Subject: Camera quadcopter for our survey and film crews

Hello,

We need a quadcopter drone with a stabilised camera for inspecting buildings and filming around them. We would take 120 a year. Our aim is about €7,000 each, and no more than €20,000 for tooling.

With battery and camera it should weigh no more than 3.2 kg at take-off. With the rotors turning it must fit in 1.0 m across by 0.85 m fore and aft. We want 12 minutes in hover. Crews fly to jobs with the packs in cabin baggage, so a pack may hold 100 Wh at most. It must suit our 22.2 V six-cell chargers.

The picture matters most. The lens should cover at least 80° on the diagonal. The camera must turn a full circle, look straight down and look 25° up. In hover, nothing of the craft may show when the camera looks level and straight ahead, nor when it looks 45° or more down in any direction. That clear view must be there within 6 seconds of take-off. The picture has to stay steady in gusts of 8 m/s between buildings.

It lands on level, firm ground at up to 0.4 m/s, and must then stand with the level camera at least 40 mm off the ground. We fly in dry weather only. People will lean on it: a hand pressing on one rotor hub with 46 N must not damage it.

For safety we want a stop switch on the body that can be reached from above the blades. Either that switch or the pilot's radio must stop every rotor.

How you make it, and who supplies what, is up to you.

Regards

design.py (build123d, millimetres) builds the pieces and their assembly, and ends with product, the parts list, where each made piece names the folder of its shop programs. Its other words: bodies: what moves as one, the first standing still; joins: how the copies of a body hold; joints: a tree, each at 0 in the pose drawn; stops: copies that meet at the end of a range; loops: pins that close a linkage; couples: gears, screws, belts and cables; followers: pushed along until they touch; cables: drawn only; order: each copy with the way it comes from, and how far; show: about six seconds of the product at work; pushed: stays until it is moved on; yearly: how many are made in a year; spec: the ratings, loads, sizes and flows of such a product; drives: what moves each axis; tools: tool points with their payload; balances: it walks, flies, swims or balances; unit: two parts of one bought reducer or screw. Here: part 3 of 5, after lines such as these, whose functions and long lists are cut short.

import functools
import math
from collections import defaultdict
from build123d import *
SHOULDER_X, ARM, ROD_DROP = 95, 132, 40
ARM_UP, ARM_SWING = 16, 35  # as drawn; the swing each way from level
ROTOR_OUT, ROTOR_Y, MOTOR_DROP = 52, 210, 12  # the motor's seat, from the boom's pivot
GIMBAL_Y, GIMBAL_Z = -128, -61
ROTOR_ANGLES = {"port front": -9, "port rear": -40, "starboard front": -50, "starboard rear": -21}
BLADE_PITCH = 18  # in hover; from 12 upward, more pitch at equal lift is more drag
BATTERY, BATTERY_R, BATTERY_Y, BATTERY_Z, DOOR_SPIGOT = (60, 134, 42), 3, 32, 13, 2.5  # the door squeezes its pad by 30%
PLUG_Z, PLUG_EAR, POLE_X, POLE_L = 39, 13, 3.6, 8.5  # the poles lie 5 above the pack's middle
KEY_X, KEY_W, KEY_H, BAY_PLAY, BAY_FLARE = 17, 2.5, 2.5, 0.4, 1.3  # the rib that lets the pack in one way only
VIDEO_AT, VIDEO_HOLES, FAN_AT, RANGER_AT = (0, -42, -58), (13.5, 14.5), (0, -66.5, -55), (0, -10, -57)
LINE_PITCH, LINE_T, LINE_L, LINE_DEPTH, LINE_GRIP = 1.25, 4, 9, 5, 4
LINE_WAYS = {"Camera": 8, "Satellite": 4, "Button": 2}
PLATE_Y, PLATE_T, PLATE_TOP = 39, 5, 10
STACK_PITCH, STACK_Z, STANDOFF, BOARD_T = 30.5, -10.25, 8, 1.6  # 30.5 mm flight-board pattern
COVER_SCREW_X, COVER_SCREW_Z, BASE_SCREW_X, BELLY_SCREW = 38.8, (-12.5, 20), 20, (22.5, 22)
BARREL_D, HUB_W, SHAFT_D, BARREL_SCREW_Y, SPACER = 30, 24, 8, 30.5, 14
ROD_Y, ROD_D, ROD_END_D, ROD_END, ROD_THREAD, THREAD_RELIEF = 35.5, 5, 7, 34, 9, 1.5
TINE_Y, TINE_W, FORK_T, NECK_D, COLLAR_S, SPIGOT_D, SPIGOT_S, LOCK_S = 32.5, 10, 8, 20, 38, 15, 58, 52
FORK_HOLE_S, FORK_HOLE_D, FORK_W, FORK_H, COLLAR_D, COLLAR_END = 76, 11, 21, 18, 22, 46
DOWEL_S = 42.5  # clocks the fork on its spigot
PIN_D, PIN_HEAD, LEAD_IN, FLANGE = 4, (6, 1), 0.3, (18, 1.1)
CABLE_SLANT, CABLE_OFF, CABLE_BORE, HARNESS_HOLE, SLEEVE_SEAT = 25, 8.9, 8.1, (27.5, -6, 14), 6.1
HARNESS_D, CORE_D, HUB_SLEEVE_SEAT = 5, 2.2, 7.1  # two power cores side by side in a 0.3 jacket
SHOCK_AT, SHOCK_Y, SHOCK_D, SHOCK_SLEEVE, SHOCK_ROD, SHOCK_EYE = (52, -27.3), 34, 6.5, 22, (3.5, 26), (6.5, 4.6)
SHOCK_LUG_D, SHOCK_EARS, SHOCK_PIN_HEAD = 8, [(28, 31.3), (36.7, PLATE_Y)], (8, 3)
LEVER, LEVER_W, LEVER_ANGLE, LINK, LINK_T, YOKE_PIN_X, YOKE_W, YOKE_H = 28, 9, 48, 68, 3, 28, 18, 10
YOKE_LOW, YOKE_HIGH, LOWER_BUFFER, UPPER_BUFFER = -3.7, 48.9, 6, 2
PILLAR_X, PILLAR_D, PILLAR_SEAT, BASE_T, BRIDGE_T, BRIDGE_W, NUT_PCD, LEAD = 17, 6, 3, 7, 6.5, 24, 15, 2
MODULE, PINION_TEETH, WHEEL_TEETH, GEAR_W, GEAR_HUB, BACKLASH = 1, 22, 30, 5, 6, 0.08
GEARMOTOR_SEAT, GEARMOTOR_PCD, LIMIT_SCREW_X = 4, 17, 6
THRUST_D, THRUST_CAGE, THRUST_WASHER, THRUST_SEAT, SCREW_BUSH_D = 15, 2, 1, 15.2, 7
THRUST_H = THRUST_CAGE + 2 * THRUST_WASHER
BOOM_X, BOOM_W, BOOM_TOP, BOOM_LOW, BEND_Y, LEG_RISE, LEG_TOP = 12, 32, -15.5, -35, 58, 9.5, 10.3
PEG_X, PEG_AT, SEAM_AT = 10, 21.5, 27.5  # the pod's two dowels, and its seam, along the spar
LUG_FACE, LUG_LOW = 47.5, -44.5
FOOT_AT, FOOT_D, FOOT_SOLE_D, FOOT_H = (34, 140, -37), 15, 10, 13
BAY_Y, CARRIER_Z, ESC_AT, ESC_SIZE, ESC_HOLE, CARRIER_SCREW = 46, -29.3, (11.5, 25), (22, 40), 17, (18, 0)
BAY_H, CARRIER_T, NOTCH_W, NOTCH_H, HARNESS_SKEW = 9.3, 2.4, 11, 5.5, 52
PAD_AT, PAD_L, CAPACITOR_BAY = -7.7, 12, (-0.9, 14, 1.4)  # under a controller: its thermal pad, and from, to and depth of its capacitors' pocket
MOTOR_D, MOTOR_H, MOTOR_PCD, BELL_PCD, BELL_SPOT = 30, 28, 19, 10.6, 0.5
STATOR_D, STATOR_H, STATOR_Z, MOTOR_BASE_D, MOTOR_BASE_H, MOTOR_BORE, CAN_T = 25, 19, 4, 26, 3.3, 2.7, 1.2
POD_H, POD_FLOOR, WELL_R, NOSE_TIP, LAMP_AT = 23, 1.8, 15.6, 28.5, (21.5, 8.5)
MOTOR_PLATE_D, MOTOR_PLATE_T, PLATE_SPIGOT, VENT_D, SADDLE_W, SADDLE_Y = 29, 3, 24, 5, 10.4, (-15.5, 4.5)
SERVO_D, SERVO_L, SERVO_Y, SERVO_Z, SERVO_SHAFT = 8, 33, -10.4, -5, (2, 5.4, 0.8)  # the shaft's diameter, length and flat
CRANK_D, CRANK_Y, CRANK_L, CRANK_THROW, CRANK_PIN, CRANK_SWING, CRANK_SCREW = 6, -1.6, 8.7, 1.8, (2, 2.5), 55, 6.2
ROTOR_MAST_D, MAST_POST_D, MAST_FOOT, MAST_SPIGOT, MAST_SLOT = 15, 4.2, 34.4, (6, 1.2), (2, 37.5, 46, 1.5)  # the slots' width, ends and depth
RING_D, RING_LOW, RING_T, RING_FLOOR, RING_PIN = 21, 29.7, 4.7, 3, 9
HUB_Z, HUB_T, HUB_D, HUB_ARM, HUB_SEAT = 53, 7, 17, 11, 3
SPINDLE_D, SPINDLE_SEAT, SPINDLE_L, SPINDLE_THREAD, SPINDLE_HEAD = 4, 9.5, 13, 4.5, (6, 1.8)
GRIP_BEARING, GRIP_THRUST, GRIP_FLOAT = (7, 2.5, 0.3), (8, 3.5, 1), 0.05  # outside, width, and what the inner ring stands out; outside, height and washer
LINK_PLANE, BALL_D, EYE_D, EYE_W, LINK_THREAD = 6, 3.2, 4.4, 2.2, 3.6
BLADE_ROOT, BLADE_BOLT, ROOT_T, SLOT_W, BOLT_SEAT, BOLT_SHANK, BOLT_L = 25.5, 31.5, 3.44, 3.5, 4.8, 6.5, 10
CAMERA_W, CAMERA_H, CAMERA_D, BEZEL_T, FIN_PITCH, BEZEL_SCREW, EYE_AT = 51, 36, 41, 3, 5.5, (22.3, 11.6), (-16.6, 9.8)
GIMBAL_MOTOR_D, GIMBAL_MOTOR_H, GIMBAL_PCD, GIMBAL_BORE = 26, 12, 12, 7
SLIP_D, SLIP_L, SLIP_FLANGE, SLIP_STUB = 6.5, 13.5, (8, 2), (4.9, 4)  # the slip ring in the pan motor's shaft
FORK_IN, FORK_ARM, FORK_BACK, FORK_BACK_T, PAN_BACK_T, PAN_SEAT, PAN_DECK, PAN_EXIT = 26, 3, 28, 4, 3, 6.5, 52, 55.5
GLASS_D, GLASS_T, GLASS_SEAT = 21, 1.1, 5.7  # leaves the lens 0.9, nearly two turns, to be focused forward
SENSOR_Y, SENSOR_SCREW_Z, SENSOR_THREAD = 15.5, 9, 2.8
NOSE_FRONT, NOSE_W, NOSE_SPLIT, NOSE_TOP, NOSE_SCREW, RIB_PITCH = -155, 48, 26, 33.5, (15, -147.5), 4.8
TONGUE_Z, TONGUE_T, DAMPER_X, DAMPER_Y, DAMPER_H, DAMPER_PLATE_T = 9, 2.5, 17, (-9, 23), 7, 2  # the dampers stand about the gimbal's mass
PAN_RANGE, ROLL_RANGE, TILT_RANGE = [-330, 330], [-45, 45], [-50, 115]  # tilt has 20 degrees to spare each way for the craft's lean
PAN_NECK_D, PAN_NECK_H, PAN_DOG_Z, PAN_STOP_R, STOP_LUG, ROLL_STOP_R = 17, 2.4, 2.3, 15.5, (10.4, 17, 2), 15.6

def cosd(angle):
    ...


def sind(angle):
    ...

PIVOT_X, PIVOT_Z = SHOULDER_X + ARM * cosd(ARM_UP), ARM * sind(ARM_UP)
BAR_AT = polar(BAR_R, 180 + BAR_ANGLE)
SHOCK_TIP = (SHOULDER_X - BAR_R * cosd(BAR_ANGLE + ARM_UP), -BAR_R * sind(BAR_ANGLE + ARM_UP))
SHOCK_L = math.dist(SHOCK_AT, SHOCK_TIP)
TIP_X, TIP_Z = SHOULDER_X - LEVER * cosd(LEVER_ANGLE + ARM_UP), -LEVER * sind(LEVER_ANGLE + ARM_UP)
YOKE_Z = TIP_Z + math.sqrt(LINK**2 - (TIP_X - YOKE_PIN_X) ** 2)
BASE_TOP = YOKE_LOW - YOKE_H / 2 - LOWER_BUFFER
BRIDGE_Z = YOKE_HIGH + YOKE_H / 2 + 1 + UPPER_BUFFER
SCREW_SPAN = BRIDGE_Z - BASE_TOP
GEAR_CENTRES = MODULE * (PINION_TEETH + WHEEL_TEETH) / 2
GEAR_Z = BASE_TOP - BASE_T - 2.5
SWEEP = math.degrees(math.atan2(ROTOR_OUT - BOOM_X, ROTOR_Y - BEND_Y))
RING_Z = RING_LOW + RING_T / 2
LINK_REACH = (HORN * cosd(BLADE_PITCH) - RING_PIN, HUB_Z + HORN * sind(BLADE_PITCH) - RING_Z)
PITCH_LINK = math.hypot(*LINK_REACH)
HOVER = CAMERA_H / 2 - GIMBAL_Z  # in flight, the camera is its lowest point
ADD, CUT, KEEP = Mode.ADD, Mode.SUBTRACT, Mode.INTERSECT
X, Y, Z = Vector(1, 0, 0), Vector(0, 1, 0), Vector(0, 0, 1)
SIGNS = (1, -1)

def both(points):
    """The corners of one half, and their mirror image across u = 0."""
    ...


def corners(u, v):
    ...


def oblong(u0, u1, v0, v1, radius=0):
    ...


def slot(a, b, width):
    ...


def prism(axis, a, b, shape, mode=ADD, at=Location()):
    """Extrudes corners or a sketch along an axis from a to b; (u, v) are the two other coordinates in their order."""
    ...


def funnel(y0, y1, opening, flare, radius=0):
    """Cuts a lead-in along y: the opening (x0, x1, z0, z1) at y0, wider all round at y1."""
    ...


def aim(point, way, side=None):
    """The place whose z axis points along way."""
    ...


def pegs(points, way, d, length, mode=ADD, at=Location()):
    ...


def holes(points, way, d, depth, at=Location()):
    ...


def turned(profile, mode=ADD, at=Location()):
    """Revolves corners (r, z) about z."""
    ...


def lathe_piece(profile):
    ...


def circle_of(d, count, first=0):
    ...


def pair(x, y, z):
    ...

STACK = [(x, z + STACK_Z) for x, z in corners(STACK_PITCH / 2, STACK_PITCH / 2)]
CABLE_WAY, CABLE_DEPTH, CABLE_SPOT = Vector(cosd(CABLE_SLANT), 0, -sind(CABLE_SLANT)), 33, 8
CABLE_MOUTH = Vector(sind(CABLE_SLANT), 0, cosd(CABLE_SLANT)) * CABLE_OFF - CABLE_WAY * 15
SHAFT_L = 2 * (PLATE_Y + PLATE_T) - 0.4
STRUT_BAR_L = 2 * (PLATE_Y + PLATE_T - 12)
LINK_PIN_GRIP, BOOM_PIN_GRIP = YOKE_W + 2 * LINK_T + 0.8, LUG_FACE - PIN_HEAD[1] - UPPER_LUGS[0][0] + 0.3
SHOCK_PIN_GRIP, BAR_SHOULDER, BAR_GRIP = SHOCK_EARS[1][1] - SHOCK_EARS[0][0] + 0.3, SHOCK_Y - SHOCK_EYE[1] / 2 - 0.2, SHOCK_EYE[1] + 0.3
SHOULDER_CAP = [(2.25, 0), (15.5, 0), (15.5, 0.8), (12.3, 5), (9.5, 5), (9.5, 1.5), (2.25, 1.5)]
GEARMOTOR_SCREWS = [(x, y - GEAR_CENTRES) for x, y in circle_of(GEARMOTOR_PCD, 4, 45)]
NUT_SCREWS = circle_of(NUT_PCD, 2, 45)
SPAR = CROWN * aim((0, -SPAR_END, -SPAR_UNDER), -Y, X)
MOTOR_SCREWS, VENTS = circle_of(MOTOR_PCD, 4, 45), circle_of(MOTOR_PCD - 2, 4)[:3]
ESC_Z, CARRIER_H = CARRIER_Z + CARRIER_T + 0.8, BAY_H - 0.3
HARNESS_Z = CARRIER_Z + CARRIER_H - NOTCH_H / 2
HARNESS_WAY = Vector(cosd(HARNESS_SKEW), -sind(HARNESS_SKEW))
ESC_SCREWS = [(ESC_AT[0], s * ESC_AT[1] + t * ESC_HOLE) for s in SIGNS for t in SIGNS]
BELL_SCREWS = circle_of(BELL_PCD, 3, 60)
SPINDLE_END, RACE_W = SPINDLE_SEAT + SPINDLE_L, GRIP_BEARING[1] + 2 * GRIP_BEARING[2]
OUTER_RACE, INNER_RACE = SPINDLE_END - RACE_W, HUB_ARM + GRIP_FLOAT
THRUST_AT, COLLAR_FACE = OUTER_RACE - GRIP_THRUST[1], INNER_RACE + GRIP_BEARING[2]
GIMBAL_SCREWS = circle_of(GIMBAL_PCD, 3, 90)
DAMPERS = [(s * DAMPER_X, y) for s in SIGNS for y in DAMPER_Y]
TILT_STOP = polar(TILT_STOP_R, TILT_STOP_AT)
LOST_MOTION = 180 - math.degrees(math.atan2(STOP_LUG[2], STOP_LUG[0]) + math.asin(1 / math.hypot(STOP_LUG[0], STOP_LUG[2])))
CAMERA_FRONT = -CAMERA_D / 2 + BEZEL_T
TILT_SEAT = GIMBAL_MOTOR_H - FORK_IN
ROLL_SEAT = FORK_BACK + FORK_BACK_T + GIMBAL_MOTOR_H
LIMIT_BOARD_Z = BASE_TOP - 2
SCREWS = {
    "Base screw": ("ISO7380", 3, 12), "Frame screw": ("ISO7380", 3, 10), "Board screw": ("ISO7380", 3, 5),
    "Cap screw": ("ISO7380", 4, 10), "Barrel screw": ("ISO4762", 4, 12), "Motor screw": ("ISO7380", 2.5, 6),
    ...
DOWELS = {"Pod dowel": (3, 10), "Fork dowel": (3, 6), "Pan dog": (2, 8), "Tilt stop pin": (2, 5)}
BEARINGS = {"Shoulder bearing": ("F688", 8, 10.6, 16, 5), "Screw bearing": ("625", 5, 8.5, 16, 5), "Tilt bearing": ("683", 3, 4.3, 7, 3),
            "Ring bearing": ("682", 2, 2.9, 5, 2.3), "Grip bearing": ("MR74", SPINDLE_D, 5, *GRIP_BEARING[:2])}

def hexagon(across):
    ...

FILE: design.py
def make_set_screw(d, length):
    with BuildPart() as screw:
        turned([(0, -length), (0.38 * d, -length), (d / 2, 0.12 * d - length), (d / 2, 0), (0, 0)])
        prism("Z", -0.4 * length, 0, hexagon(d / 2), CUT)
    return screw.part


def make_shoulder_screw():
    with BuildPart() as screw:
        turned([(0, -17), (1.2, -17), (1.5, -16.7), (1.5, -12), (1.99, -12), (1.99, 0), (3.5, 0), (3.5, 2.6), (3.1, 3), (0, 3)])
        prism("Z", 1.5, 3, hexagon(2), CUT)
    return screw.part


def make_spindle_screw():
    (head, high), shank, tip = SPINDLE_HEAD, SPINDLE_D / 2 - 0.01, -SPINDLE_L - SPINDLE_THREAD
    with BuildPart() as screw:
        turned([(0, tip), (1.2, tip), (1.5, tip + 0.3), (1.5, -SPINDLE_L), (shank, -SPINDLE_L), (shank, 0), (head / 2, 0), (head / 2, high - 0.3), (head / 2 - 0.3, high), (0, high)])
        prism("Z", 0.3, high, hexagon(2), CUT)
    return screw.part


def make_blade_bolt():
    """The blade turns on its plain shank."""
    with BuildPart() as bolt:
        turned([(0, -BOLT_L), (1.15, -BOLT_L), (1.5, 0.35 - BOLT_L), (1.5, 0), (2.85, 0), (2.85, 0.5), (2.4, 1.15), (1.6, 1.65), (0, 1.65)])
        prism("Z", 0.75, 1.65, hexagon(2), CUT)
    return bolt.part


def make_countersunk_screw(d, length, key):
    with BuildPart() as screw:
        turned([(0, -length), (0.4 * d, -length), (d / 2, 0.1 * d - length), (d / 2, -0.62 * d), (1.12 * d, 0), (0, 0)])
        prism("Z", -0.375 * d, 0, hexagon(key), CUT)
    return screw.part


def make_dowel(name):
    d, length = DOWELS[name]
    return lathe_piece([(0, 0), (0.4 * d, 0), (d / 2, 0.1 * d), (d / 2, length - 0.1 * d), (0.4 * d, length), (0, length)])


def make_thumb_screw():
    return lathe_piece([(0, -8), (1.2, -8), (1.5, -7.7), (1.5, 0), (3, 0), (3, 5), (6, 5), (6, 7.5), (0, 7.5)])


def make_standoff():
    with BuildPart() as standoff:
        prism("Z", 0, STANDOFF, hexagon(5.5))
        pegs([(0, 0, 0)], -Z, 3, 5)
        holes([(0, 0, STANDOFF)], -Z, 3, 6)
    return standoff.part


def make_ring(bore, outside, low, high):
    return lathe_piece(oblong(bore / 2, outside / 2, low, high))


def make_inner_ring(name, extended=0):
    _, bore, between, _, width = BEARINGS[name]
    return make_ring(bore, between, -extended, width + extended)


def make_outer_ring(name):
    kind, _, between, outside, width = BEARINGS[name]
    shield = outside / 2 - (outside - between) / 4
    rim = [(outside / 2, width - FLANGE[1]), (FLANGE[0] / 2, width - FLANGE[1]), (FLANGE[0] / 2, width)] if kind[0] == "F" else [(outside / 2, width)]
    return lathe_piece([(between / 2 + 0.05, 0.3), (shield, 0.3), (shield, 0), (outside / 2, 0), *rim, (shield, width), (shield, width - 0.3), (between / 2 + 0.05, width - 0.3)])


def make_bush(bore, outside, length, flange, thick):
    return lathe_piece([(bore / 2 + 0.01, thick - length), (outside / 2 - 0.3, thick - length), (outside / 2, thick - length + 0.5), (outside / 2, 0), (flange / 2, 0), (flange / 2, thick), (bore / 2 + 0.01, thick)])


def make_snap_bush():
    r, low = HARNESS_HOLE[2] / 2, -PLATE_T - 0.1
    return lathe_piece([(r - 1, 1), (r + 1, 1), (r + 1, 0), (r - 0.05, 0), (r - 0.05, low), (r + 0.4, low), (r - 0.3, low - 1.5), (r - 1, low - 1.5)])


def make_e_clip():
    with BuildPart() as clip:
        turned(oblong(1.6, 3.5, 0, 0.6))
        prism("Z", 0, 0.6, [(0, 1.35), (1.2, 1.35), (4, 2.2), (4, -2.2), (1.2, -1.35), (0, -1.35)], CUT)
    return clip.part


def make_foot():
    return lathe_piece([(0, 0), (FOOT_D / 2, 0), (FOOT_SOLE_D / 2, -FOOT_H, 1.5), (0, -FOOT_H)])


def make_pad(width, length, height, radius=0):
    with BuildPart() as pad:
        prism("Z", 0, height, oblong(-width / 2, width / 2, -length / 2, length / 2, radius))
    return pad.part


# ================================================================ Bought units


def make_motor_base():
    with BuildPart() as base:
        turned([(4, 0), (MOTOR_BASE_D / 2, 0), (MOTOR_BASE_D / 2, 2.6), (12, MOTOR_BASE_H), (5, MOTOR_BASE_H), (5, 22.5), (4, 22.5), (4, 19.5), (3.2, 19.5), (3.2, 4), (4, 4)])
        holes([(x, y, 0) for x, y in MOTOR_SCREWS], Z, 2.5, MOTOR_BASE_H)
        holes([(x, y, 0) for x, y in circle_of(MOTOR_PCD - 1, 4)], Z, 6, MOTOR_BASE_H)
    return base.part


def make_motor_stator():
    """Twelve wound teeth."""
    with BuildPart() as stator:
        with BuildSketch(Plane.XY.offset(STATOR_Z)):
            Circle(STATOR_D / 2)
            Circle(STATOR_D / 2 - 0.8, mode=CUT)
            with PolarLocations(STATOR_D / 2 - 0.4, 12, 15):
                Rectangle(2, 1.4, mode=CUT)
            with PolarLocations(STATOR_D / 2 - 3.6, 12):
                Rectangle(6, 3)
            Circle(6.7)
            Circle(5, mode=CUT)
        extrude(amount=STATOR_H)
    return stator.part


def make_motor_bell():
    """Steel can with fourteen magnets, vented cone and hollow shaft."""
    r, low, high = MOTOR_D / 2, STATOR_Z - 0.4, STATOR_Z + STATOR_H + 0.3
    with BuildPart() as bell:
        turned([(MOTOR_BORE / 2, 0.5), (2, 0.5), (2, high), (7.2, high), (7.2, 26.2), (11, 26.2), (r - CAN_T, high + 0.2), (r - CAN_T, low), (r, low), (r, high + 0.8), (11.6, 27.2), (11.6, MOTOR_H), (MOTOR_BORE / 2, MOTOR_H)])
        with BuildSketch(Plane.XY.offset(STATOR_Z)):
            with PolarLocations(STATOR_D / 2 + 0.85, 14):
                Rectangle(1.2, 4.4)
        extrude(amount=STATOR_H)
        with BuildSketch(Plane.XY.offset(high + 0.5)):
            with PolarLocations(13, 12):
                Rectangle(2, 4.8, rotation=-8)
        extrude(amount=5, mode=CUT)
        holes([(x, y, MOTOR_H) for x, y in BELL_SCREWS], -Z, MAST_POST_D + 0.05, BELL_SPOT)
        holes([(x, y, MOTOR_H) for x, y in BELL_SCREWS], -Z, 2.5, MOTOR_H - high)
    return bell.part


def make_servo():
    """Its shaft points along z."""
    bore = SERVO_SHAFT[0] / 2 + 0.01
    return lathe_piece([(bore, 0), (SERVO_D / 2 - LEAD_IN, 0), (SERVO_D / 2, -LEAD_IN), (SERVO_D / 2, -SERVO_L), (0, -SERVO_L), (0, -4), (bore, -4)])


def make_servo_shaft():
    d, length, flat = SERVO_SHAFT
    with BuildPart() as shaft:
        pegs([(0, 0, -4)], Z, d - 0.01, length + 4)
        prism("Z", 1, length, oblong(flat, d, -d, d), CUT)
    return shaft.part


def make_pitch_link():
    """A turnbuckle, which tracks its blade. Its eyes lie across z, at y = 0 and at its length."""
    ends = [(0, 0, 0), (0, PITCH_LINK, 0)]
    with BuildPart() as link:
        half = [(1.05, 1), (1.05, 4.5), (0.65, 5), (0.65, 7.5), (1.4, 8.3)]
        turned([(0, 1), *half, *[(r, PITCH_LINK - y) for r, y in half[::-1]], (0, PITCH_LINK - 1)], at=aim((0, 0, 0), Y))
        pegs([Vector(p) - Z * EYE_W / 2 for p in ends], Z, EYE_D, EYE_W)
        with Locations(*ends):
            Sphere(BALL_D / 2 + 0.02, mode=CUT)
    return link.part


def make_link_ball():
    with BuildPart() as ball:
        Sphere(BALL_D / 2)
        Cylinder(1.15, BALL_D)
        Cylinder(0.83, BALL_D, mode=CUT)
    return ball.part


def damper_eye(at):
    pegs([(0, -SHOCK_EYE[1] / 2, at)], Y, *SHOCK_EYE)
    holes([(0, -SHOCK_EYE[1] / 2, at)], Y, PIN_D, SHOCK_EYE[1])


def make_damper_sleeve():
    """Along z, from its eye."""
    r, bore = SHOCK_D / 2, SHOCK_ROD[0] / 2 + 0.02
    with BuildPart() as sleeve:
        turned([(0, 1.5), (2.2, 1.5), (2.2, 5.2), (r, 6.2), (r, SHOCK_SLEEVE - 0.5), (r - 0.5, SHOCK_SLEEVE), (bore, SHOCK_SLEEVE), (bore, 4.5), (0, 4.5)])
        damper_eye(0)
    return sleeve.part


def make_damper_rod():
    with BuildPart() as rod:
        pegs([(0, 0, SHOCK_L)], -Z, *SHOCK_ROD)
        damper_eye(SHOCK_L)
    return rod.part


def make_gimbal_stator():
    with BuildPart() as stator:
        turned([(GIMBAL_BORE / 2 + 0.75, 0), (GIMBAL_MOTOR_D / 2, 0), (GIMBAL_MOTOR_D / 2, 3.3), (11, 3.3), (11, 8.4), (GIMBAL_BORE / 2 + 0.75, 8.4)])
        holes([(x, y, 0) for x, y in GIMBAL_SCREWS], Z, 2, 3.6)
    return stator.part


def make_gimbal_rotor():
    with BuildPart() as rotor:
        turned([(GIMBAL_BORE / 2, 0.5), (GIMBAL_BORE / 2 + 0.72, 0.5), (GIMBAL_BORE / 2 + 0.72, 8.45), (11.3, 8.45), (11.3, 3.6), (GIMBAL_MOTOR_D / 2, 3.6), (GIMBAL_MOTOR_D / 2, GIMBAL_MOTOR_H - 0.8), (GIMBAL_MOTOR_D / 2 - 0.8, GIMBAL_MOTOR_H), (GIMBAL_BORE / 2, GIMBAL_MOTOR_H)])
        holes([(x, y, GIMBAL_MOTOR_H) for x, y in GIMBAL_SCREWS], -Z, 2, 3.6)
    return rotor.part


def make_slip_ring():
    """The housing with its brushes hangs by its flange from z = 0."""
    bore, (flange, thick) = SLIP_STUB[0] / 2 + 0.02, SLIP_FLANGE
    return lathe_piece([(0, 0), (bore, 0), (bore, -SLIP_L), (SLIP_D / 2, -SLIP_L), (SLIP_D / 2, 0), (flange / 2, 0), (flange / 2, thick), (0, thick)])


def make_slip_ring_rotor():
    r, low = SLIP_STUB[0] / 2, -SLIP_L - SLIP_STUB[1]
    return lathe_piece([(0, -0.05), (r, -0.05), (r, low + LEAD_IN), (r - LEAD_IN, low), (0, low)])


def line_width(name):
    return LINE_PITCH * LINE_WAYS[name] + 3


def plug_outline(name, play):
    """With the rib that keys it."""
    half, thick = line_width(name) / 2 - 0.8 + play, LINE_T / 2 - 0.9 + play
    return both([(half, -thick), (half, thick), (0.5 + play, thick), (0.5 + play, thick + 0.4)])


def make_line_socket(name):
    """Its pigtail leaves at z = 0; the plug comes from above."""
    with BuildPart() as body:
        add(make_pad(line_width(name), LINE_T, LINE_L))
        prism("Z", LINE_L - LINE_DEPTH, LINE_L, plug_outline(name, 0.03), CUT)
    return body.part


def make_line_plug(name):
    with BuildPart() as plug:
        prism("Z", LINE_L - LINE_DEPTH, LINE_L, plug_outline(name, 0))
        prism("Z", LINE_L, LINE_L + LINE_GRIP, oblong(-line_width(name) / 2, line_width(name) / 2, 0.3 - LINE_T / 2, LINE_T / 2))
    return plug.part


def make_gear_motor():
    with BuildPart() as motor:
        turned([(2.02, 2), (5.97, 2), (5.97, 0), (12, 0), (12, -20), (11.6, -20.4), (11.6, -47), (10, -47), (10, -54), (0, -54), (0, -8), (2.02, -8)])
        holes([(x, y, 0) for x, y in circle_of(GEARMOTOR_PCD, 4, 45)], -Z, 2.5, 4)
    return motor.part


def make_gear_motor_shaft():
    with BuildPart() as shaft:
        pegs([(0, 0, -8)], Z, 3.99, 24.5)
        prism("Z", 8, 17, oblong(1.5, 3, -2, 2), CUT)
    return shaft.part


def make_lead_screw():
    with BuildPart() as screw:
        turned([(0, -20.5), (2.2, -20.5), (2.495, -20.2), (2.495, 0), (4, 0), (4, SCREW_SPAN),
                (2.503, SCREW_SPAN), (2.503, SCREW_SPAN + 4.7), (2.2, SCREW_SPAN + 5), (0, SCREW_SPAN + 5)])
        prism("Z", -21, -13, oblong(2, 3, -2, 2), CUT)
    return screw.part


def make_lead_nut():
    with BuildPart() as nut:
        turned([(4.03, -3), (10, -3), (10, 0), (5.07, 0), (5.07, YOKE_H), (4.03, YOKE_H)])
        holes([(x, y, 0) for x, y in NUT_SCREWS], -Z, 3.3, 3)
    return nut.part


def make_battery():
    with BuildPart() as battery:
        prism("Y", 0, BATTERY[1], oblong(-BATTERY[0] / 2, BATTERY[0] / 2, 0, BATTERY[2], BATTERY_R))
        prism("Y", 0, BATTERY[1], oblong(KEY_X - KEY_W / 2 - 0.5, KEY_X + KEY_W / 2 + 0.5, 0, KEY_H + 0.5), CUT)
        for s in SIGNS:
            pole = (s * POLE_X - 0.75, s * POLE_X + 0.75, PLUG_Z - BATTERY_Z - 3.1, PLUG_Z - BATTERY_Z + 3.1)
            prism("Y", 0, POLE_L + 0.5, oblong(*pole), CUT)
            funnel(1.4, 0, pole, 0.8)
    return battery.part


def make_pull_tab():
    """Stuck on the pack's top; its free end hangs over the back."""
    with BuildPart() as tab:
        prism("X", -10, 10, [(-40, 0), (0, 0), (0, -36), (0.2, -36), (0.2, 0.2), (-40, 0.2)])
    return tab.part


def make_cable_potting():
    """Grips the harness in the carrier's notch."""
    with BuildPart() as potting:
        prism("Z", -NOTCH_H / 2, NOTCH_H / 2, oblong(-0.75, 0.75, -NOTCH_W / 2, NOTCH_W / 2))
        prism("Z", -NOTCH_H / 2, NOTCH_H / 2, oblong(0.75, 5, -4.8, 4.8))
        holes([HARNESS_WAY * -12], HARNESS_WAY, HARNESS_D, 24)
    return potting.part


def make_plug_blade():
    with BuildPart() as blade:
        prism("X", -0.75, 0.75, [(-13, -6), (-9.5, -6), (-9.5, -2.5), (POLE_L, -2.5, 1), (POLE_L, 2.5, 1), (-13, 2.5)])
        for s in SIGNS:
            prism("Z", -3, 3, [(s * 0.75, POLE_L - 1.5), (s * 0.75, POLE_L), (s * 0.3, POLE_L)], CUT)
    return blade.part


def make_battery_plug():
    with BuildPart() as plug:
        prism("Y", -13, 0, oblong(-9, 9, -5, 5, 1))
        prism("Y", -9, -7, slot((-PLUG_EAR, 0), (PLUG_EAR, 0), 7))
        with Locations(*pair(POLE_X, 0, 0)):
            add(make_plug_blade(), mode=CUT)
        holes(pair(PLUG_EAR, -9, 0), Y, 2.5, 2)
    return plug.part


def make_module(width, length, socket):
    """A small board with its socket (width, length, height) at the front edge."""
    with BuildPart() as module:
        prism("Z", 0, 1, oblong(-width / 2, width / 2, -length / 2, length / 2))
        prism("Z", 1, 1 + socket[2], oblong(-socket[0] / 2, socket[0] / 2, -length / 2, socket[1] - length / 2))
    return module.part


def make_video_unit():
    with BuildPart() as unit:
        prism("Z", 0, 1.6, oblong(-16.5, 16.5, -17.5, 17.5, 2))
        prism("Z", 1.6, 12, oblong(-10.8, 10.8, -16, 16))
        for k in range(-2, 3):
            prism("Z", 6, 12, oblong(4 * k - 1.2, 4 * k + 1.2, -16, 16), CUT)
        prism("Z", 6, 12, oblong(1.2, 10.8, -16, -7))  # the sockets of its supply and of the camera's pigtail
        holes([(x, y, 0) for x, y in corners(*VIDEO_HOLES)], Z, 2.5, 2)
    return unit.part


def make_fan():
    with BuildPart() as fan:
        prism("Z", -5, 5, oblong(-12.5, 12.5, -12.5, 12.5, 2))
        holes([(0, 0, -5)], Z, 23, 10)
        pegs([(0, 0, -4)], Z, 12, 9)
        for k in range(7):
            prism("X", 5, 11.7, [(-2.6, -3), (-1.8, -3), (2.6, 3), (1.8, 3)], at=Rot(0, 0, k * 360 / 7))
    return fan.part


def make_downward_sensor():
    with BuildPart() as sensor:
        prism("Z", 0, 2.5, oblong(-12, 12, -8, 8, 1))
        prism("Z", -4, 0, oblong(-9, 9, -5, 5, 2))
        holes(pair(4.5, 0, -4), Z, 6, 1)
    return sensor.part


PANEL_PUSH_BUTTON_BARREL = 12  # barrel thread, major diameter
PANEL_PUSH_BUTTON_HEAD = 14  # head diameter
PANEL_PUSH_BUTTON_HEAD_H = 1.5  # head height
PANEL_PUSH_BUTTON_BUTTON = 9  # button diameter
PANEL_PUSH_BUTTON_RAISE = 0.3  # how far the button stands above the head
PANEL_PUSH_BUTTON_TRAVEL = 1.5  # button travel
PANEL_PUSH_BUTTON_THREAD_L = 12  # threaded length behind the panel's front
PANEL_PUSH_BUTTON_DEPTH = 18  # depth behind the panel's front, without the tabs
PANEL_PUSH_BUTTON_TABS = [[-2.5, 0], [2.5, 0]]  # tabs' places, x and y
PANEL_PUSH_BUTTON_TAB_L = 5  # tab length
PANEL_PUSH_BUTTON_NUT = 14  # nut across flats
PANEL_PUSH_BUTTON_PANEL = 2  # panel thickness for which the nut is drawn
PANEL_PUSH_BUTTON_RING = []  # diameter of the light ring, on lit sizes


def make_panel_push_button_body():
    with BuildPart() as body:
        with Locations((0, 0, PANEL_PUSH_BUTTON_HEAD_H / 2)):
            Cylinder(PANEL_PUSH_BUTTON_HEAD / 2, PANEL_PUSH_BUTTON_HEAD_H)
        chamfer(body.edges().sort_by(Axis.Z)[-1], 0.8)
        with Locations((0, 0, -PANEL_PUSH_BUTTON_THREAD_L / 2)):
            Cylinder(PANEL_PUSH_BUTTON_BARREL / 2, PANEL_PUSH_BUTTON_THREAD_L)
        with Locations((0, 0, -PANEL_PUSH_BUTTON_DEPTH / 2)):
            Cylinder(PANEL_PUSH_BUTTON_BARREL / 2 - 1, PANEL_PUSH_BUTTON_DEPTH)  # plastic switch block
        with Locations(*[(x, y, -PANEL_PUSH_BUTTON_DEPTH - PANEL_PUSH_BUTTON_TAB_L / 2) for x, y in PANEL_PUSH_BUTTON_TABS]):
            Box(0.5, 2.2 if PANEL_PUSH_BUTTON_BARREL < 14 else 2.8, PANEL_PUSH_BUTTON_TAB_L)
        with Locations(*[Location((x, y, -PANEL_PUSH_BUTTON_DEPTH - PANEL_PUSH_BUTTON_TAB_L + 2), (0, 90, 0)) for x, y in PANEL_PUSH_BUTTON_TABS]):
            Cylinder(0.6, 1, mode=Mode.SUBTRACT)
        for ring in PANEL_PUSH_BUTTON_RING:  # light ring round the button
            with Locations((0, 0, PANEL_PUSH_BUTTON_HEAD_H)):
                Cylinder(ring / 2, 0.5, mode=Mode.SUBTRACT)
        with Locations((0, 0, PANEL_PUSH_BUTTON_HEAD_H - 2.6 - PANEL_PUSH_BUTTON_TRAVEL)):
            Cylinder(PANEL_PUSH_BUTTON_BUTTON / 2 + 0.1, 9, align=(Align.CENTER, Align.CENTER, Align.MIN), mode=Mode.SUBTRACT)
    return body.part


def make_panel_push_button_button():
    with BuildPart() as button:
        with Locations((0, 0, PANEL_PUSH_BUTTON_HEAD_H - 2.5)):
            Cylinder(PANEL_PUSH_BUTTON_BUTTON / 2, 2.5 + PANEL_PUSH_BUTTON_RAISE, align=(Align.CENTER, Align.CENTER, Align.MIN))
        fillet(button.edges().sort_by(Axis.Z)[-1], 0.25)
    return button.part


def make_panel_push_button_nut():
    with BuildPart() as nut:
        with BuildSketch(Plane.XY.offset(-PANEL_PUSH_BUTTON_PANEL)):
            RegularPolygon(PANEL_PUSH_BUTTON_NUT / 2, 6, major_radius=False)
            Circle(PANEL_PUSH_BUTTON_BARREL / 2 + 0.04, mode=Mode.SUBTRACT)
        extrude(amount=-3)
    return nut.part


def make_damper():
    waist, top = TONGUE_T, TONGUE_T + DAMPER_H
    return lathe_piece([(0.8, -1.2), (2.2, -1.2), (2.8, 0), (2, 0), (2, waist), (3.2, waist), (4, waist + 2), (4, top - 2), (3.2, top), (2, top), (2, top + DAMPER_PLATE_T),
                        (2.8, top + DAMPER_PLATE_T), (2.2, top + DAMPER_PLATE_T + 1.2), (0.8, top + DAMPER_PLATE_T + 1.2)])


def make_image_sensor():
    with BuildPart() as sensor:
        prism("Z", 0, 3, oblong(-10, 10, -11.5, 11.5, 3))
        turned(oblong(6, 6.9, 3, 13))  # lens mount M12 x 0.5
        holes([(0, s * SENSOR_SCREW_Z, 0) for s in SIGNS], Z, 2.2, 3)
    return sensor.part


def make_lens():
    return lathe_piece([(4.5, 8), (6, 8), (6, 17), (7, 17), (7, 30), (8.7, 32), (8.7, 37), (7.2, 37), (7.2, 33), (4.5, 33)])


def make_lens_elements():
    return lathe_piece([(0, 9), (4.5, 9), (4.5, 33), (7.2, 33), (7.2, 36.8), (4, 37.6), (0, 37.8)])


# ================================================================ Where each copy sits, what it moves with, and the order of assembly
# Every thread in metal, but for the thumb screws', takes a weak thread locker.

CRAFT = Pos(0, 0, HOVER)
PLACES, BODIES = defaultdict(list), defaultdict(list)
JOINS, JOINTS, LOOPS, DRIVES, CABLES = [], [], [], [], []
AT = {}


def place(name, body, *spots):
    """Sets copies of a piece on a body, and gives their names."""
    names = [f"{name}-{len(PLACES[name]) + k + 1}" for k in range(len(spots))]
    for copy, spot in zip(names, spots):
        AT[copy] = CRAFT * spot
        PLACES[name].append(AT[copy])
    BODIES[body] += names
    return names


def spot(frame, point=(0, 0, 0)):
    return [round(v, 3) for v in (CRAFT * frame * Pos(point)).position]


def heading(frame, way):
    return [round(v, 5) for v in (frame * Pos(way)).position - frame.position]


def put(names, way=None, travel=30, frame=Location()):
    return [{"put": names, "from": heading(frame, way), "travel": travel} if way else {"put": names}]


def insert(names, travel, sense=1):
    """Each copy goes in along its own axis; those that come the same way share a step."""
    ways = defaultdict(list)
    for name in names:
        ways[tuple(heading(AT[name], Z * sense))].append(name)
    return [{"put": same, "from": list(way), "travel": travel} for way, same in ways.items()]


def screws(name, body, points, way, frame=Location()):
    """Screws whose heads bear at the points and look along way."""
    return insert(place(name, body, *[frame * aim(p, way) for p in points]), SCREWS[name][2] + 2)


def group(name, steps, way, travel, frame=Location()):
    return [{"group": name, "steps": steps}, *put(["@" + name], way, travel, frame)]


def join(names, to, how):
    JOINS.extend([name, to[0], how] for name in names)


def hinge(name, on, moves, frame, point, way, span=None):
    JOINTS.append({"name": name, "type": "hinge", "on": on, "moves": moves, "at": spot(frame, point), "axis": heading(frame, way), **({"range": span} if span else {})})


def slide(name, on, moves, frame, point, way, span=None):
    JOINTS.append({"name": name, "type": "slide", "on": on, "moves": moves, "at": spot(frame, point), "axis": heading(frame, way), **({"range": span} if span else {})})


def bearing(name, inner_body, outer_body, at):
    return place(f"{name} inner ring", inner_body, at) + place(f"{name} outer ring", outer_body, at)


def pinned(name, grip, body, at):
    """A pin, and its E-clip from the side."""
    return insert(place(name, body, at), grip + 5) + put(place("Pin clip", body, at * Pos(0, 0, -grip - 0.65)), -X, 8, at)


def lift_drive():
    base, yoke, bridge = Pos(0, 0, BASE_TOP), Pos(0, 0, YOKE_Z), Pos(0, 0, BRIDGE_Z)
    plate, carrier, top = place("Base plate", "frame", base), place("Yoke", "yoke", yoke), place("Bridge", "frame", bridge)
    high, journal = bearing("Screw bearing", "lead screw", "frame", bridge), place("Screw bush", "frame", base * aim((0, 0, -BASE_T), -Z))
    thrust = [place(name, body, base * Pos(0, 0, -deep)) for name, body, deep in (("Thrust washer", "frame", THRUST_H), ("Thrust cage", "frame", THRUST_H - THRUST_WASHER), ("Thrust washer", "lead screw", THRUST_WASHER))]
    screw, nut = place("Lead screw", "lead screw", base), place("Lead nut", "yoke", yoke * Pos(0, 0, -YOKE_H / 2))
    bushes = place("Yoke bush", "yoke", *[yoke * Pos(p) for p in pair(PILLAR_X, 0, YOKE_H / 2)])
    magnet = place("Yoke magnet", "yoke", yoke * aim((0, YOKE_W / 2 - 2, 0), Y))
    buffers = place("Lower buffer", "frame", *[base * Pos(p) for p in pair(PILLAR_X, 0, 0)]), place("Upper buffer", "frame", *[bridge * Pos(p) for p in pair(PILLAR_X, 0, -UPPER_BUFFER)])
    seat, meshed = base * aim((0, -GEAR_CENTRES, -GEARMOTOR_SEAT), -Z, X), Pos(0, -GEAR_CENTRES, 0) * Rot(0, 0, 180 / PINION_TEETH)
    motor = place("Gear motor", "frame", seat) + place("Gear motor shaft", "pinion", meshed * base * aim((0, 0, -GEARMOTOR_SEAT), -Z, X))
    gears = place("Gear wheel", "lead screw", Pos(0, 0, GEAR_Z)) + place("Pinion", "pinion", meshed * Pos(0, 0, GEAR_Z))
    hub_z = GEAR_Z - GEAR_W - GEAR_HUB / 2
    grubs = place("Gear set screw", "lead screw", aim((6, 0, hub_z), X)) + place("Gear set screw", "pinion", meshed * aim((5.5, 0, hub_z), X))
    join(bushes, carrier, "press"), join(journal, plate, "press")  # plastic bushes are sold oversize; drawn as pressed in
    join(magnet, carrier, "glue"), join(high[1:], top, "press"), join(high[:1], screw, "press")
    join(buffers[0], plate, "glue"), join(buffers[1], top, "glue")
    JOINTS.append({"name": "lift", "type": "slide", "on": "frame", "moves": "yoke", "at": spot(yoke), "axis": [0, 0, 1], "range": [YOKE_LOW - YOKE_Z, YOKE_HIGH - YOKE_Z], "lifted": True})
    hinge("lead screw", "frame", "lead screw", base, (0, 0, 0), Z)
    hinge("pinion", "frame", "pinion", seat, (0, 0, 0), -Z)
    # 0.2 N m x 30 / 22 on a 2 mm lead at 35%: 300 N, and 450 N at the bridge's limit of 2 A; 450 rpm x 22 / 30 x 2 mm: 11 mm/s
    DRIVES.append({"joint": "lift", "by": motor, "rated": 290, "peak": 450, "speed": 11})
    slider = [*put(carrier), *insert(bushes, 12), *insert(magnet, 5), *put(screw + nut, -Z, 75), *screws("Frame screw", "yoke", [(x, y, -YOKE_H / 2 - 3) for x, y in NUT_SCREWS], -Z, yoke)]
    return [*put(plate), *insert(journal, 6), *[step for part in thrust for step in insert(part, 8)], *put(motor, Z, 25), *screws("Motor screw", "frame", [(x, y, -BASE_T) for x, y in GEARMOTOR_SCREWS], -Z, base),
            *insert(place("Pillar", "frame", *[base * Pos(p) for p in pair(PILLAR_X, 0, -PILLAR_SEAT)]), 10), *screws("Frame screw", "frame", pair(PILLAR_X, 0, -BASE_T), -Z, base),
            *put(buffers[0], Z, 80), *group("yoke and screw", slider, Z, 60), *group("bridge", [*put(top), *put(high, -Z, 8), *put(buffers[1], -Z, 5)], Z, 12),
            *screws("Frame screw", "frame", pair(PILLAR_X, 0, BRIDGE_T), Z, bridge), *put(gears[:1], -Z, 15), *insert(grubs[:1], 6), *put(gears[1:], -Z, 15), *insert(grubs[1:], 6),
            *put(place("Limit board", "frame", aim((0, BRIDGE_W / 2, LIMIT_BOARD_Z), Y, -X)), Z, 80),
            *screws("M2 screw", "frame", pair(LIMIT_SCREW_X, BRIDGE_W / 2 + BOARD_T, BRIDGE_T / 2), Y, bridge)]

def shoulder(side, frame):
    """Shaft, arm, barrels, lift links and cover of one side; they go on from the front, against the rear cross plate."""
    body, axis = f"{side} arm", frame * Pos(SHOULDER_X, 0, 0)
    arm = axis * Rot(0, -ARM_UP, 0)
    hub, fork = place("Arm hub", body, arm), place("Arm fork", body, arm)
    rings = [bearing("Shoulder bearing", "frame", body, axis * aim((0, s * SPACER / 2, 0), Y * s)) for s in SIGNS]
    bushes = place("Fork bush", body, *[arm * aim((ARM, s * TINE_Y + t * TINE_W / 2, 0), Y * t) for s in SIGNS for t in SIGNS])
    spacers = place("Shoulder spacer", "frame", axis * aim((0, -SPACER / 2, 0), Y), *[axis * aim((0, s * HUB_W / 2, 0), Y * s) for s in SIGNS])
    barrels = place("Barrel", "frame", *[axis * aim((0, s * (HUB_W / 2 + 0.5), 0), Y * s, X) for s in SIGNS])
    sleeve, liner = place("Hub sleeve", body, arm * aim(CABLE_MOUTH + CABLE_WAY * 23, -CABLE_WAY)), place("Arm liner", body, arm * aim((22, 0, 0), X))
    collar, dowel = place("Fork sleeve", body, arm * aim((FORK_HOLE_S, 0, -4.1), -Z)), place("Fork dowel", body, arm * aim((DOWEL_S, 0, -4.8), -Z))
    bar = place("Damper bar", body, arm * aim((BAR_AT[0], 0, BAR_AT[1]), Y))
    join(dowel, fork, "press")
    join(fork + sleeve + liner + bar, hub, "glue"), join(collar, fork, "glue"), join([r[1] for r in rings], hub, "press")
    join(bushes, fork, "press")  # plastic bushes are sold oversize; drawn as pressed in
    hinge(f"{side} shoulder", "frame", body, axis, (0, 0, 0), -Y, [-ARM_SWING - ARM_UP, ARM_SWING - ARM_UP])
    dampers, foot, reach = [], Vector(SHOCK_AT[0], 0, SHOCK_AT[1]), Vector(SHOCK_TIP[0] - SHOCK_AT[0], 0, SHOCK_TIP[1] - SHOCK_AT[1])
    for s, end in zip(SIGNS, "AB"):
        tube, piston, line = f"{side} damper {end}", f"{side} damper rod {end}", frame * aim(foot + Y * s * SHOCK_Y, reach, Y.cross(reach))
        hinge(tube, "frame", tube, line, (0, 0, 0), Y)
        slide(piston, tube, piston, line, (0, 0, SHOCK_SLEEVE), Z)
        LOOPS.append({"between": [piston, body], "at": spot(line, (0, 0, SHOCK_L)), "axis": heading(frame, Y)})
        clip = frame * aim(foot + reach + Y * s * (BAR_SHOULDER + BAR_GRIP + 0.05), Y * s, Z)
        dampers += [*put(place("Damper sleeve", tube, line) + place("Damper rod", piston, line), Y * s, 12, frame), *put(place("Pin clip", body, clip), -X, 8, clip)]
    steps = group(f"{side} shoulder", [
        *put(hub), *insert(bar, 55), *insert(sleeve, 24), *insert(liner, 40), *put(fork, X, 36, arm), *insert(dowel, 8), *insert(collar, 7), *insert(place("Washer", body, arm * aim((LOCK_S, 0, -9), -Z)), 3),
        *screws("Board screw", body, [(LOCK_S, 0, -9.5)], -Z, arm), *insert(bushes, 6), *insert(rings[0], 8), *put(spacers[:1], -Y, 22, frame), *insert(rings[1], 8),
        *insert(place("Shoulder shaft", "frame", axis * aim((0, -SHAFT_L / 2, 0), Y)), 65), *insert(spacers[1:], 35), *insert(barrels, 35),
        *screws("Barrel screw", "frame", [(SHAFT_D / 2 + 12, s * BARREL_SCREW_Y, 0) for s in SIGNS], X, axis), *dampers], -Y, 90)
    way = Vector(TIP_X - YOKE_PIN_X, 0, TIP_Z - YOKE_Z)
    for s, end in zip(SIGNS, "AB"):
        link = f"{side} link {end}"
        steps += put(place("Lift link", link, frame * aim((YOKE_PIN_X, s * (YOKE_W / 2 + 0.2), YOKE_Z), Y * s, way)), (0.35, 0, -1), 70, frame)
        hinge(link, "yoke", link, frame, (YOKE_PIN_X, s * (YOKE_W + LINK_T) / 2, YOKE_Z), Y)
        LOOPS.append({"between": [link, body], "at": spot(frame, (TIP_X, s * (YOKE_W + LINK_T) / 2, TIP_Z)), "axis": heading(frame, Y)})
    for on, x, z in (("yoke", YOKE_PIN_X, YOKE_Z), (body, TIP_X, TIP_Z)):
        pin = aim((frame * Pos(x, 0, z)).position - Y * LINK_PIN_GRIP / 2, -Y, Z)
        steps += pinned("Link pin", LINK_PIN_GRIP, on, pin)
    steps += put(place("Shoulder cover", "frame", frame), Z, 80)
    for s in SIGNS:
        steps += pinned("Damper pin", SHOCK_PIN_GRIP, "frame", frame * aim(foot + Y * s * SHOCK_EARS[1][1], Y * s, Z))
    return steps


def side_of_craft(side, frame, hand):
    """Caps, rods and boom of one side."""
    axis, outer, body = frame * Pos(SHOULDER_X, 0, 0), PLATE_Y + PLATE_T, f"{side} boom"
    steps = put(place("Strut bar", "frame", axis * aim((0, -STRUT_BAR_L / 2, -ROD_DROP), Y)), -Z, 15)
    for s, end in zip(SIGNS, "AB"):
        face = axis * aim((0, s * outer, 0), Y * s)
        cap, plug = place("Shoulder cap", "frame", face), place("Cap plug", "frame", face * Pos(0, 0, SHOULDER_CAP[-1][1]))
        join(plug, cap, "glue")  # a dab of silicone
        steps += [*screws("Cover screw", "frame", [(COVER_SCREW_X, s * outer, z) for z in COVER_SCREW_Z], Y * s, frame),
                  *insert(cap, 10), *screws("Cap screw", "frame", [(0, 0, SHOULDER_CAP[-1][1])], Z, face), *insert(plug, 8)]
        rod, line = f"{side} rod {end}", axis * aim((0, s * ROD_Y, -ROD_DROP), (cosd(ARM_UP), 0, sind(ARM_UP)), (-sind(ARM_UP), 0, cosd(ARM_UP)))
        eyes = place("Rod end", rod, line, line * Pos(0, 0, ARM) * Rot(0, 180, 0))
        steps += group(rod, [*put(place("Rod", rod, line * Pos(0, 0, ROD_END - ROD_THREAD))), *insert(eyes, 12, -1)], -Z, 20)
        steps += insert(place("Strut screw", "frame", axis * aim((0, s * outer, -ROD_DROP), Y * s)), 20)
        hinge(rod, "frame", rod, axis, (0, s * ROD_Y, -ROD_DROP), -Y)
        LOOPS.append({"between": [rod, body], "at": spot(line, (0, 0, ARM)), "axis": heading(frame, Y)})
    pivot = frame * Pos(PIVOT_X, 0, PIVOT_Z)
    hinge(f"{side} boom pivot", f"{side} arm", body, pivot, (0, 0, 0), Y, [-ARM_SWING - ARM_UP, ARM_SWING - ARM_UP])
    boom, drawer = place("Boom", body, pivot), place("Controller carrier", body, pivot * Pos(0, 0, CARRIER_Z))
    boards = [pivot * Pos(ESC_AT[0], s * ESC_AT[1], ESC_Z) * Rot(0, 0, 90 - 90 * s) for s in SIGNS]
    pads = place("Thermal pad", body, *[b * Pos(0, PAD_AT, CARRIER_Z + CARRIER_T - ESC_Z) for b in boards])
    feet = place("Foot", body, *[pivot * Pos(FOOT_AT[0], s * FOOT_AT[1], FOOT_AT[2]) for s in SIGNS])
    potting = place("Cable potting", body, pivot * Pos(-1.25, 0, HARNESS_Z) * Rot(90 + 90 * hand, 0, 0))
    join(pads + potting, drawer, "glue"), join(feet, boom, "glue")
    inside, heads = put(boom), []
    for s in SIGNS:
        pod = pod_place(pivot, s)
        end, across = "front" if pod.position.Y < 0 else "rear", pod.x_axis.direction
        spin = pod * Rot(0, 0, ROTOR_ANGLES[f"{side} {end}"] - math.degrees(math.atan2(across.Y, across.X)))
        steps_inside, pushrod = boom_end(f"{side} {end}", body, boom, pod, spin)
        inside += steps_inside
        heads += rotor_head(f"{side} {end}", spin, hand, pushrod)
    # The motors' leads are soldered on while the drawer stands out; their slack goes back into the spars
    inside += [*group(f"{side} controllers", [*put(drawer), *put(pads, Z, 10), *insert(place("Speed controller", body, *boards), 10),
                                              *screws("Short M2 screw", body, [(x, y, ESC_Z + 1.2) for x, y in ESC_SCREWS], Z, pivot), {"put": potting, "in_place": "poured"}], -X, 32, pivot),
               *screws("Frame screw", body, [(*CARRIER_SCREW, BOOM_LOW)], -Z, pivot), *put(feet, -Z, 5)]
    steps += group(body, inside, X, 40, frame)
    for s in SIGNS:
        head = Y * s * (LUG_FACE - PIN_HEAD[1])
        steps += pinned("Boom pin", BOOM_PIN_GRIP, body, pivot * aim(head, Y * s, -Z)) + pinned("Link pin", LINK_PIN_GRIP, body, pivot * aim(head - Z * ROD_DROP, Y * s, Z))
    return steps, heads


def pod_place(pivot, s):
    return pivot * Pos(ROTOR_OUT, s * ROTOR_Y, -MOTOR_DROP) * Rot(0, 0, 90 - s * (90 + SWEEP))


def boom_end(name, body, boom, pod, spin):
    """Pod, motor and pitch drive; it gives the steps, and the pushrod."""
    spar, shell, lamp = place("Spar", body, pod * SPAR), place("Pod", body, pod), place("Navigation lamp", body, pod * Pos(0, LAMP_AT[0] + 3, LAMP_AT[1]))
    plate, dowels = place("Motor plate", body, pod), place("Pod dowel", body, *[pod * SPAR * Pos(p) for p in pair(PEG_X, 0, PEG_AT)])
    fixed = place("Motor base", body, pod) + place("Motor stator", body, pod) + place("Motor bearing", body, pod * Pos(0, 0, 1), pod * Pos(0, 0, 19.5))
    bell = place("Motor bell", f"{name} rotor", spin)
    face, web = [pod * aim((0, y, SERVO_Z), Y, X) for y in (SERVO_Y, CRANK_Y)]
    servo, crank = place("Pitch servo", body, face) + place("Pitch servo shaft", f"{name} crank", face), place("Crank", f"{name} crank", web)
    grub, pushrod = place("Crank set screw", f"{name} crank", web * aim((SERVO_SHAFT[2] + 2, 0, -CRANK_SCREW), X)), place("Pushrod", f"{name} pushrod", pod * Pos(0, 0, SERVO_Z))
    join(spar, boom, "glue"), join(spar + lamp + plate + dowels, shell, "glue"), join(servo[:1], plate, "glue")
    hinge(f"{name} rotor", body, f"{name} rotor", pod, (0, 0, 0), Z)
    hinge(f"{name} pitch", body, f"{name} crank", web, (0, 0, -CRANK_L / 2), -Z, [-CRANK_SWING, CRANK_SWING])
    slide(f"{name} pushrod", body, f"{name} pushrod", pod, (0, 0, SERVO_Z), Z)
    LOOPS.append({"between": [f"{name} pushrod", f"{name} crank"], "type": "slot", "at": spot(web, (CRANK_THROW, 0, CRANK_PIN[1] / 2)), "axis": heading(pod, Y), "along": heading(pod, X)})
    # 420 rpm a volt: 0.023 N m an ampere; 11 A lasting, 17 A for a burst. Hover takes 0.2 N m at 4100 rpm; the peak, at 15 degrees of pitch, lifts nearly twice the weight
    DRIVES.append({"joint": f"{name} rotor", "by": [fixed[1], bell[0]], "rated": 0.25, "peak": 0.38, "speed": 6800 * 6})
    # The blades press the rod down with 21 N in hover and 46 N at top speed: 0.04 and 0.09 N m at the crank. Its swing lifts the ring 1.5, for 6 degrees of pitch each way
    DRIVES.append({"joint": f"{name} pitch", "by": servo, "rated": 0.06, "peak": 0.12, "speed": 300})
    drive = group(f"{name} servo", [*put(servo), *insert(crank, 8), *insert(grub, 4)], -Y, 56, pod)
    return [*insert(spar, 120, -1), *group(f"{name} pod", [*put(shell), *insert(dowels, 8), *put(lamp, Y, 10, pod), *insert(plate, 12, -1), *insert(pushrod, 12), *drive], -Z, 36, pod * SPAR),
            *put(fixed + bell, Z, 36, pod), *screws("Motor screw", body, [(x, y, -MOTOR_PLATE_T) for x, y in MOTOR_SCREWS], -Z, pod)], pushrod


def rotor_head(name, frame, hand, pushrod):
    """hand: 1 turns anticlockwise seen from above, -1 clockwise."""
    body, slider, kind = f"{name} rotor", f"{name} ring", "Anticlockwise" if hand > 0 else "Clockwise"
    ring, race = place(f"{kind} ring", slider, frame * Pos(0, 0, RING_LOW)), bearing("Ring bearing", f"{name} pushrod", slider, frame * Pos(0, 0, RING_LOW))
    join(race[:1], pushrod, "glue"), join(race[1:], ring, "glue")  # with a weak retaining compound
    slide(slider, body, slider, frame, (0, 0, RING_LOW + RING_FLOOR / 2), Z)
    LOOPS.append({"between": [slider, f"{name} pushrod"], "at": spot(frame, (0, 0, RING_LOW + 1)), "axis": heading(frame, Z)})
    steps = [*group(slider, [*put(ring), *insert(race, 5, -1)], Z, 8), *insert(place("Rotor mast", body, frame), 10), *insert(place("Rotor hub", body, frame * Pos(0, 0, HUB_Z)), 5),
             *screws("Hub screw", body, [(x, y, HUB_Z + HUB_T / 2 - HUB_SEAT) for x, y in BELL_SCREWS], Z, frame), *insert(place("Hub button", body, frame * Pos(0, 0, HUB_Z + HUB_T / 2)), 8)]
    return steps + [step for k in range(3) for step in feathering_blade(name, k + 1, frame * Rot(0, 0, 120 * k), hand, kind)]


def feathering_blade(name, number, arm, hand, kind):
    """The grip is built aside with its bearings, screw and link. The blade is bolted on after the screw is tight."""
    rotor, slider, body, link = f"{name} rotor", f"{name} ring", f"{name} blade {number}", f"{name} link {number}"
    blade = arm * Pos(0, 0, HUB_Z) * Rot(hand * BLADE_PITCH, 0, 0)
    axis, reach = blade * aim((0, 0, 0), X, Y), Vector(0, hand * LINK_REACH[0], LINK_REACH[1])
    grip, collar, horn = place("Blade grip", body, axis), place("Grip collar", body, axis), place("Pitch horn", body, blade * Rot(90 - 90 * hand, 0, 0))
    inner, outer = [bearing("Grip bearing", rotor, body, axis * Pos(0, 0, r + GRIP_BEARING[2])) for r in (INNER_RACE, OUTER_RACE)]
    thrust = place("Grip thrust race", body, axis * Pos(0, 0, THRUST_AT)) + place("Grip thrust washer", rotor, axis * Pos(0, 0, OUTER_RACE - GRIP_THRUST[2]))
    low = Vector(LINK_PLANE + BALL_D / 2, hand * RING_PIN, RING_Z)
    turnbuckle = place("Pitch link", link, arm * aim(low, X, reach.cross(X))) + place("Link ball", slider, arm * aim(low, X)) + place("Link ball", body, arm * aim(low + reach, X))
    join(horn, grip, "press"), join(inner[1:], collar, "glue"), join(outer[1:], grip, "glue")
    hinge(body, rotor, body, axis, (0, 0, THRUST_AT), Z * hand)
    hinge(link, slider, link, arm, low, X)
    LOOPS.append({"between": [link, body], "at": spot(arm, low + reach), "axis": heading(arm, X)})
    aside = [*put(grip), *put(horn, -X, 14, blade), *insert(place("Spindle screw", rotor, axis * Pos(0, 0, SPINDLE_END)), 14, -1), *insert(outer, 19, -1), *insert(thrust, 16, -1),
             *group(f"{body} collar", [*put(collar), *insert(inner, 5, -1)], -Z, 12, axis), *put(turnbuckle, -X, 5, arm), *screws("Link screw", body, [low + reach - X * BALL_D / 2], -X, arm)]
    return [*group(body, aside, X, 12, blade), *screws("Link screw", slider, [low + X * BALL_D / 2], X, arm), *put(place(f"{kind} blade", body, blade * Pos(0, 0, 1.3 - ROOT_T / 2)), X, 22, blade),
            *insert(place("Blade bolt", body, blade * aim((BLADE_BOLT, 0, -BOLT_SEAT), -Z)), BOLT_L + 2)]


def board_stack(way, names):
    steps, depth = [], PLATE_Y + PLATE_T
    for name in names:
        steps += insert(place("Standoff", "frame", *[aim((x, way * depth, z), Y * way) for x, z in STACK]), 8)
        steps += insert(place(name, "frame", aim((0, way * (depth + STANDOFF), STACK_Z), Y * way, -X * way)), 10)
        depth += STANDOFF + BOARD_T
    return steps + screws("Board screw", "frame", [(x, way * depth, z) for x, z in STACK], Y * way)


def gimbal():
    centre, deck = Pos(0, GIMBAL_Y, GIMBAL_Z), TONGUE_Z + TONGUE_T + DAMPER_H
    block, plate = place("Nose block", "frame", Location()), place("Damper plate", "frame", Pos(0, GIMBAL_Y, deck))
    dampers = place("Damper", "frame", *[Pos(x, y + GIMBAL_Y, TONGUE_Z) for x, y in DAMPERS])
    eyes = place("Range sensor", "frame", *[Pos(p) for p in pair(17.2, NOSE_FRONT + 7, 17.6)])
    join(dampers, block, "snap"), join(dampers, plate, "snap")  # the gimbal floats on them by a millimetre; listed as one body with the frame
    join(eyes, block, "glue")
    motors = {}  # the controller homes on the stops, and then keeps 5 degrees off them; all that passes the pan axis goes through the slip ring
    for name, on, seat, span, speed in (("pan", "frame", aim((0, GIMBAL_Y, deck), -Z, X), PAN_RANGE, 180), ("roll", "pan", centre * aim((0, ROLL_SEAT, 0), -Y, X), ROLL_RANGE, 120),
                                        ("tilt", "roll", centre * aim((-FORK_IN, 0, 0), X, Y), TILT_RANGE, 120)):
        motors[name] = place("Gimbal stator", on, seat) + place("Gimbal rotor", name, seat)
        hinge(name, on, name, seat, (0, 0, 0), Z, span)
        DRIVES.append({"joint": name, "by": motors[name], "rated": 0.04, "peak": 0.07, "speed": speed})
    housing, fork = place("Camera housing", "tilt", centre), place("Roll fork", "roll", centre)
    ring = bearing("Tilt bearing", "roll", "tilt", centre * aim((CAMERA_W / 2 - 3, 0, 0), X))
    pin, cap = place("Tilt pin", "roll", centre * aim((CAMERA_W / 2 - 3.3, 0, 0), X)), place("Tilt cap", "roll", centre * aim((-FORK_IN - FORK_ARM, 0, 0), -X, Y))
    face, sensor = centre * aim((0, CAMERA_FRONT, 0), -Y, X), centre * aim((0, SENSOR_Y, 0), -Y, X)
    bezel, glass, eye = place("Camera bezel", "tilt", face), place("Front glass", "tilt", face * Pos(0, 0, GLASS_SEAT)), place("Focus sensor", "tilt", face * Pos(*EYE_AT))
    join(ring[1:], housing, "press"), join(glass + eye, bezel, "glue")
    join(ring[:1], pin, "glue"), join(pin + cap, fork, "glue")  # the pin with a weak retaining compound, the cap with silicone: both come off again
    arm, loose = place("Pan arm", "pan", centre), place("Stop ring", "stop ring", Pos(0, GIMBAL_Y, PAN_SEAT - PAN_NECK_H + 0.2))
    post = place("Stop pin", "frame", Pos(0, GIMBAL_Y + PAN_STOP_R, deck + DAMPER_PLATE_T))  # cap screws, drawn tight on their heads
    dog, stud = place("Pan dog", "pan", aim((0, GIMBAL_Y + 4.3, PAN_DOG_Z), Y)), place("Stop pin", "pan", centre * aim((0, ROLL_SEAT + PAN_BACK_T, ROLL_STOP_R), Y))
    peg = place("Tilt stop pin", "roll", centre * aim((FORK_IN + FORK_ARM, *TILT_STOP), -X))
    join(dog, arm, "press"), join(peg, fork, "press")
    hinge("stop ring", "pan", "stop ring", centre, (0, 0, PAN_SEAT - GIMBAL_Z - PAN_NECK_H / 2), -Z, [-LOST_MOTION, LOST_MOTION])
    slip = [copy for name, body in (("Slip ring", "frame"), ("Slip ring rotor", "pan")) for copy in place(name, body, Pos(0, GIMBAL_Y, deck + DAMPER_PLATE_T))]
    collar = place("Tilt sleeve", "roll", centre * aim((-FORK_IN, 0, 0), -X))
    sleeves = place("Pan sleeve", "pan", Pos(0, GIMBAL_Y, PAN_SEAT - 7.7), centre * aim((0, 2.5, PAN_EXIT), Y))
    join(slip[:1], plate, "glue"), join(collar, fork, "glue"), join(sleeves, arm, "glue")
    join(slip[1:], sleeves, "glue")  # with silicone, which lets the slip ring find its own axis
    inner = place("M2 screw", "tilt", *[centre * aim((TILT_SEAT + 2, y, z), X) for y, z in GIMBAL_SCREWS])
    camera = [*put(housing), *put(motors["tilt"], -X, 15), {"put": inner, "path": [[10, 0, 0], [0, -30, 0]]}, *insert(ring, 6), *insert(place("Image sensor", "tilt", sensor), 36),
              *screws("M2 screw", "tilt", [(0, s * SENSOR_SCREW_Z, 3) for s in SIGNS], Z, sensor), *insert(place("Lens", "tilt", sensor) + place("Lens elements", "tilt", sensor), 30), *insert(bezel, 10),
              *screws("Bezel screw", "tilt", [(x, y, 1.3) for x, y in corners(*BEZEL_SCREW)], Z, face), *insert(glass + eye, 8)]
    forked = [*put(fork), *put(motors["roll"], Y, 10), *screws("Short M2 screw", "roll", [(x, FORK_BACK + 2.2, z) for x, z in GIMBAL_SCREWS], -Y, centre), *group("camera", camera, -Y, 45),
              *screws("Long M2 screw", "roll", [(-FORK_IN - FORK_ARM, y, z) for y, z in GIMBAL_SCREWS], -X, centre), *insert(pin, 10), *insert(peg, 7, -1), *insert(collar, 5), *insert(cap, 6)]
    hung = [*put(plate), *insert(post, 20), *insert(slip, 20), *put(motors["pan"], -Z, 18), *screws("M2 screw", "frame", [(x, GIMBAL_Y - y, deck + DAMPER_PLATE_T) for x, y in GIMBAL_SCREWS], Z)]
    return [*put(block), *put(eyes, -Y, 12), *put(dampers, Z, 20), *group("pan motor", hung, Z, 25), *group("pan arm", [*put(arm), *insert(sleeves, 8), *insert(dog, 8), *insert(stud, 20), *insert(loose, 8)], -Z, 10),
            *screws("Pan screw", "pan", [(x, GIMBAL_Y - y, PAN_SEAT - 17.5) for x, y in GIMBAL_SCREWS], -Z), *group("camera and fork", forked, -Y, 20),
            *insert(place("Countersunk screw", "pan", *[centre * aim((x, ROLL_SEAT + PAN_BACK_T, z), Y) for x, z in GIMBAL_SCREWS]), 8),
            *put(place("Nose cap", "frame", Pos(0, 0, NOSE_SPLIT)), Z, 10), *screws("Nose cap screw", "frame", pair(*NOSE_SCREW, NOSE_SPLIT + 4), Z)]
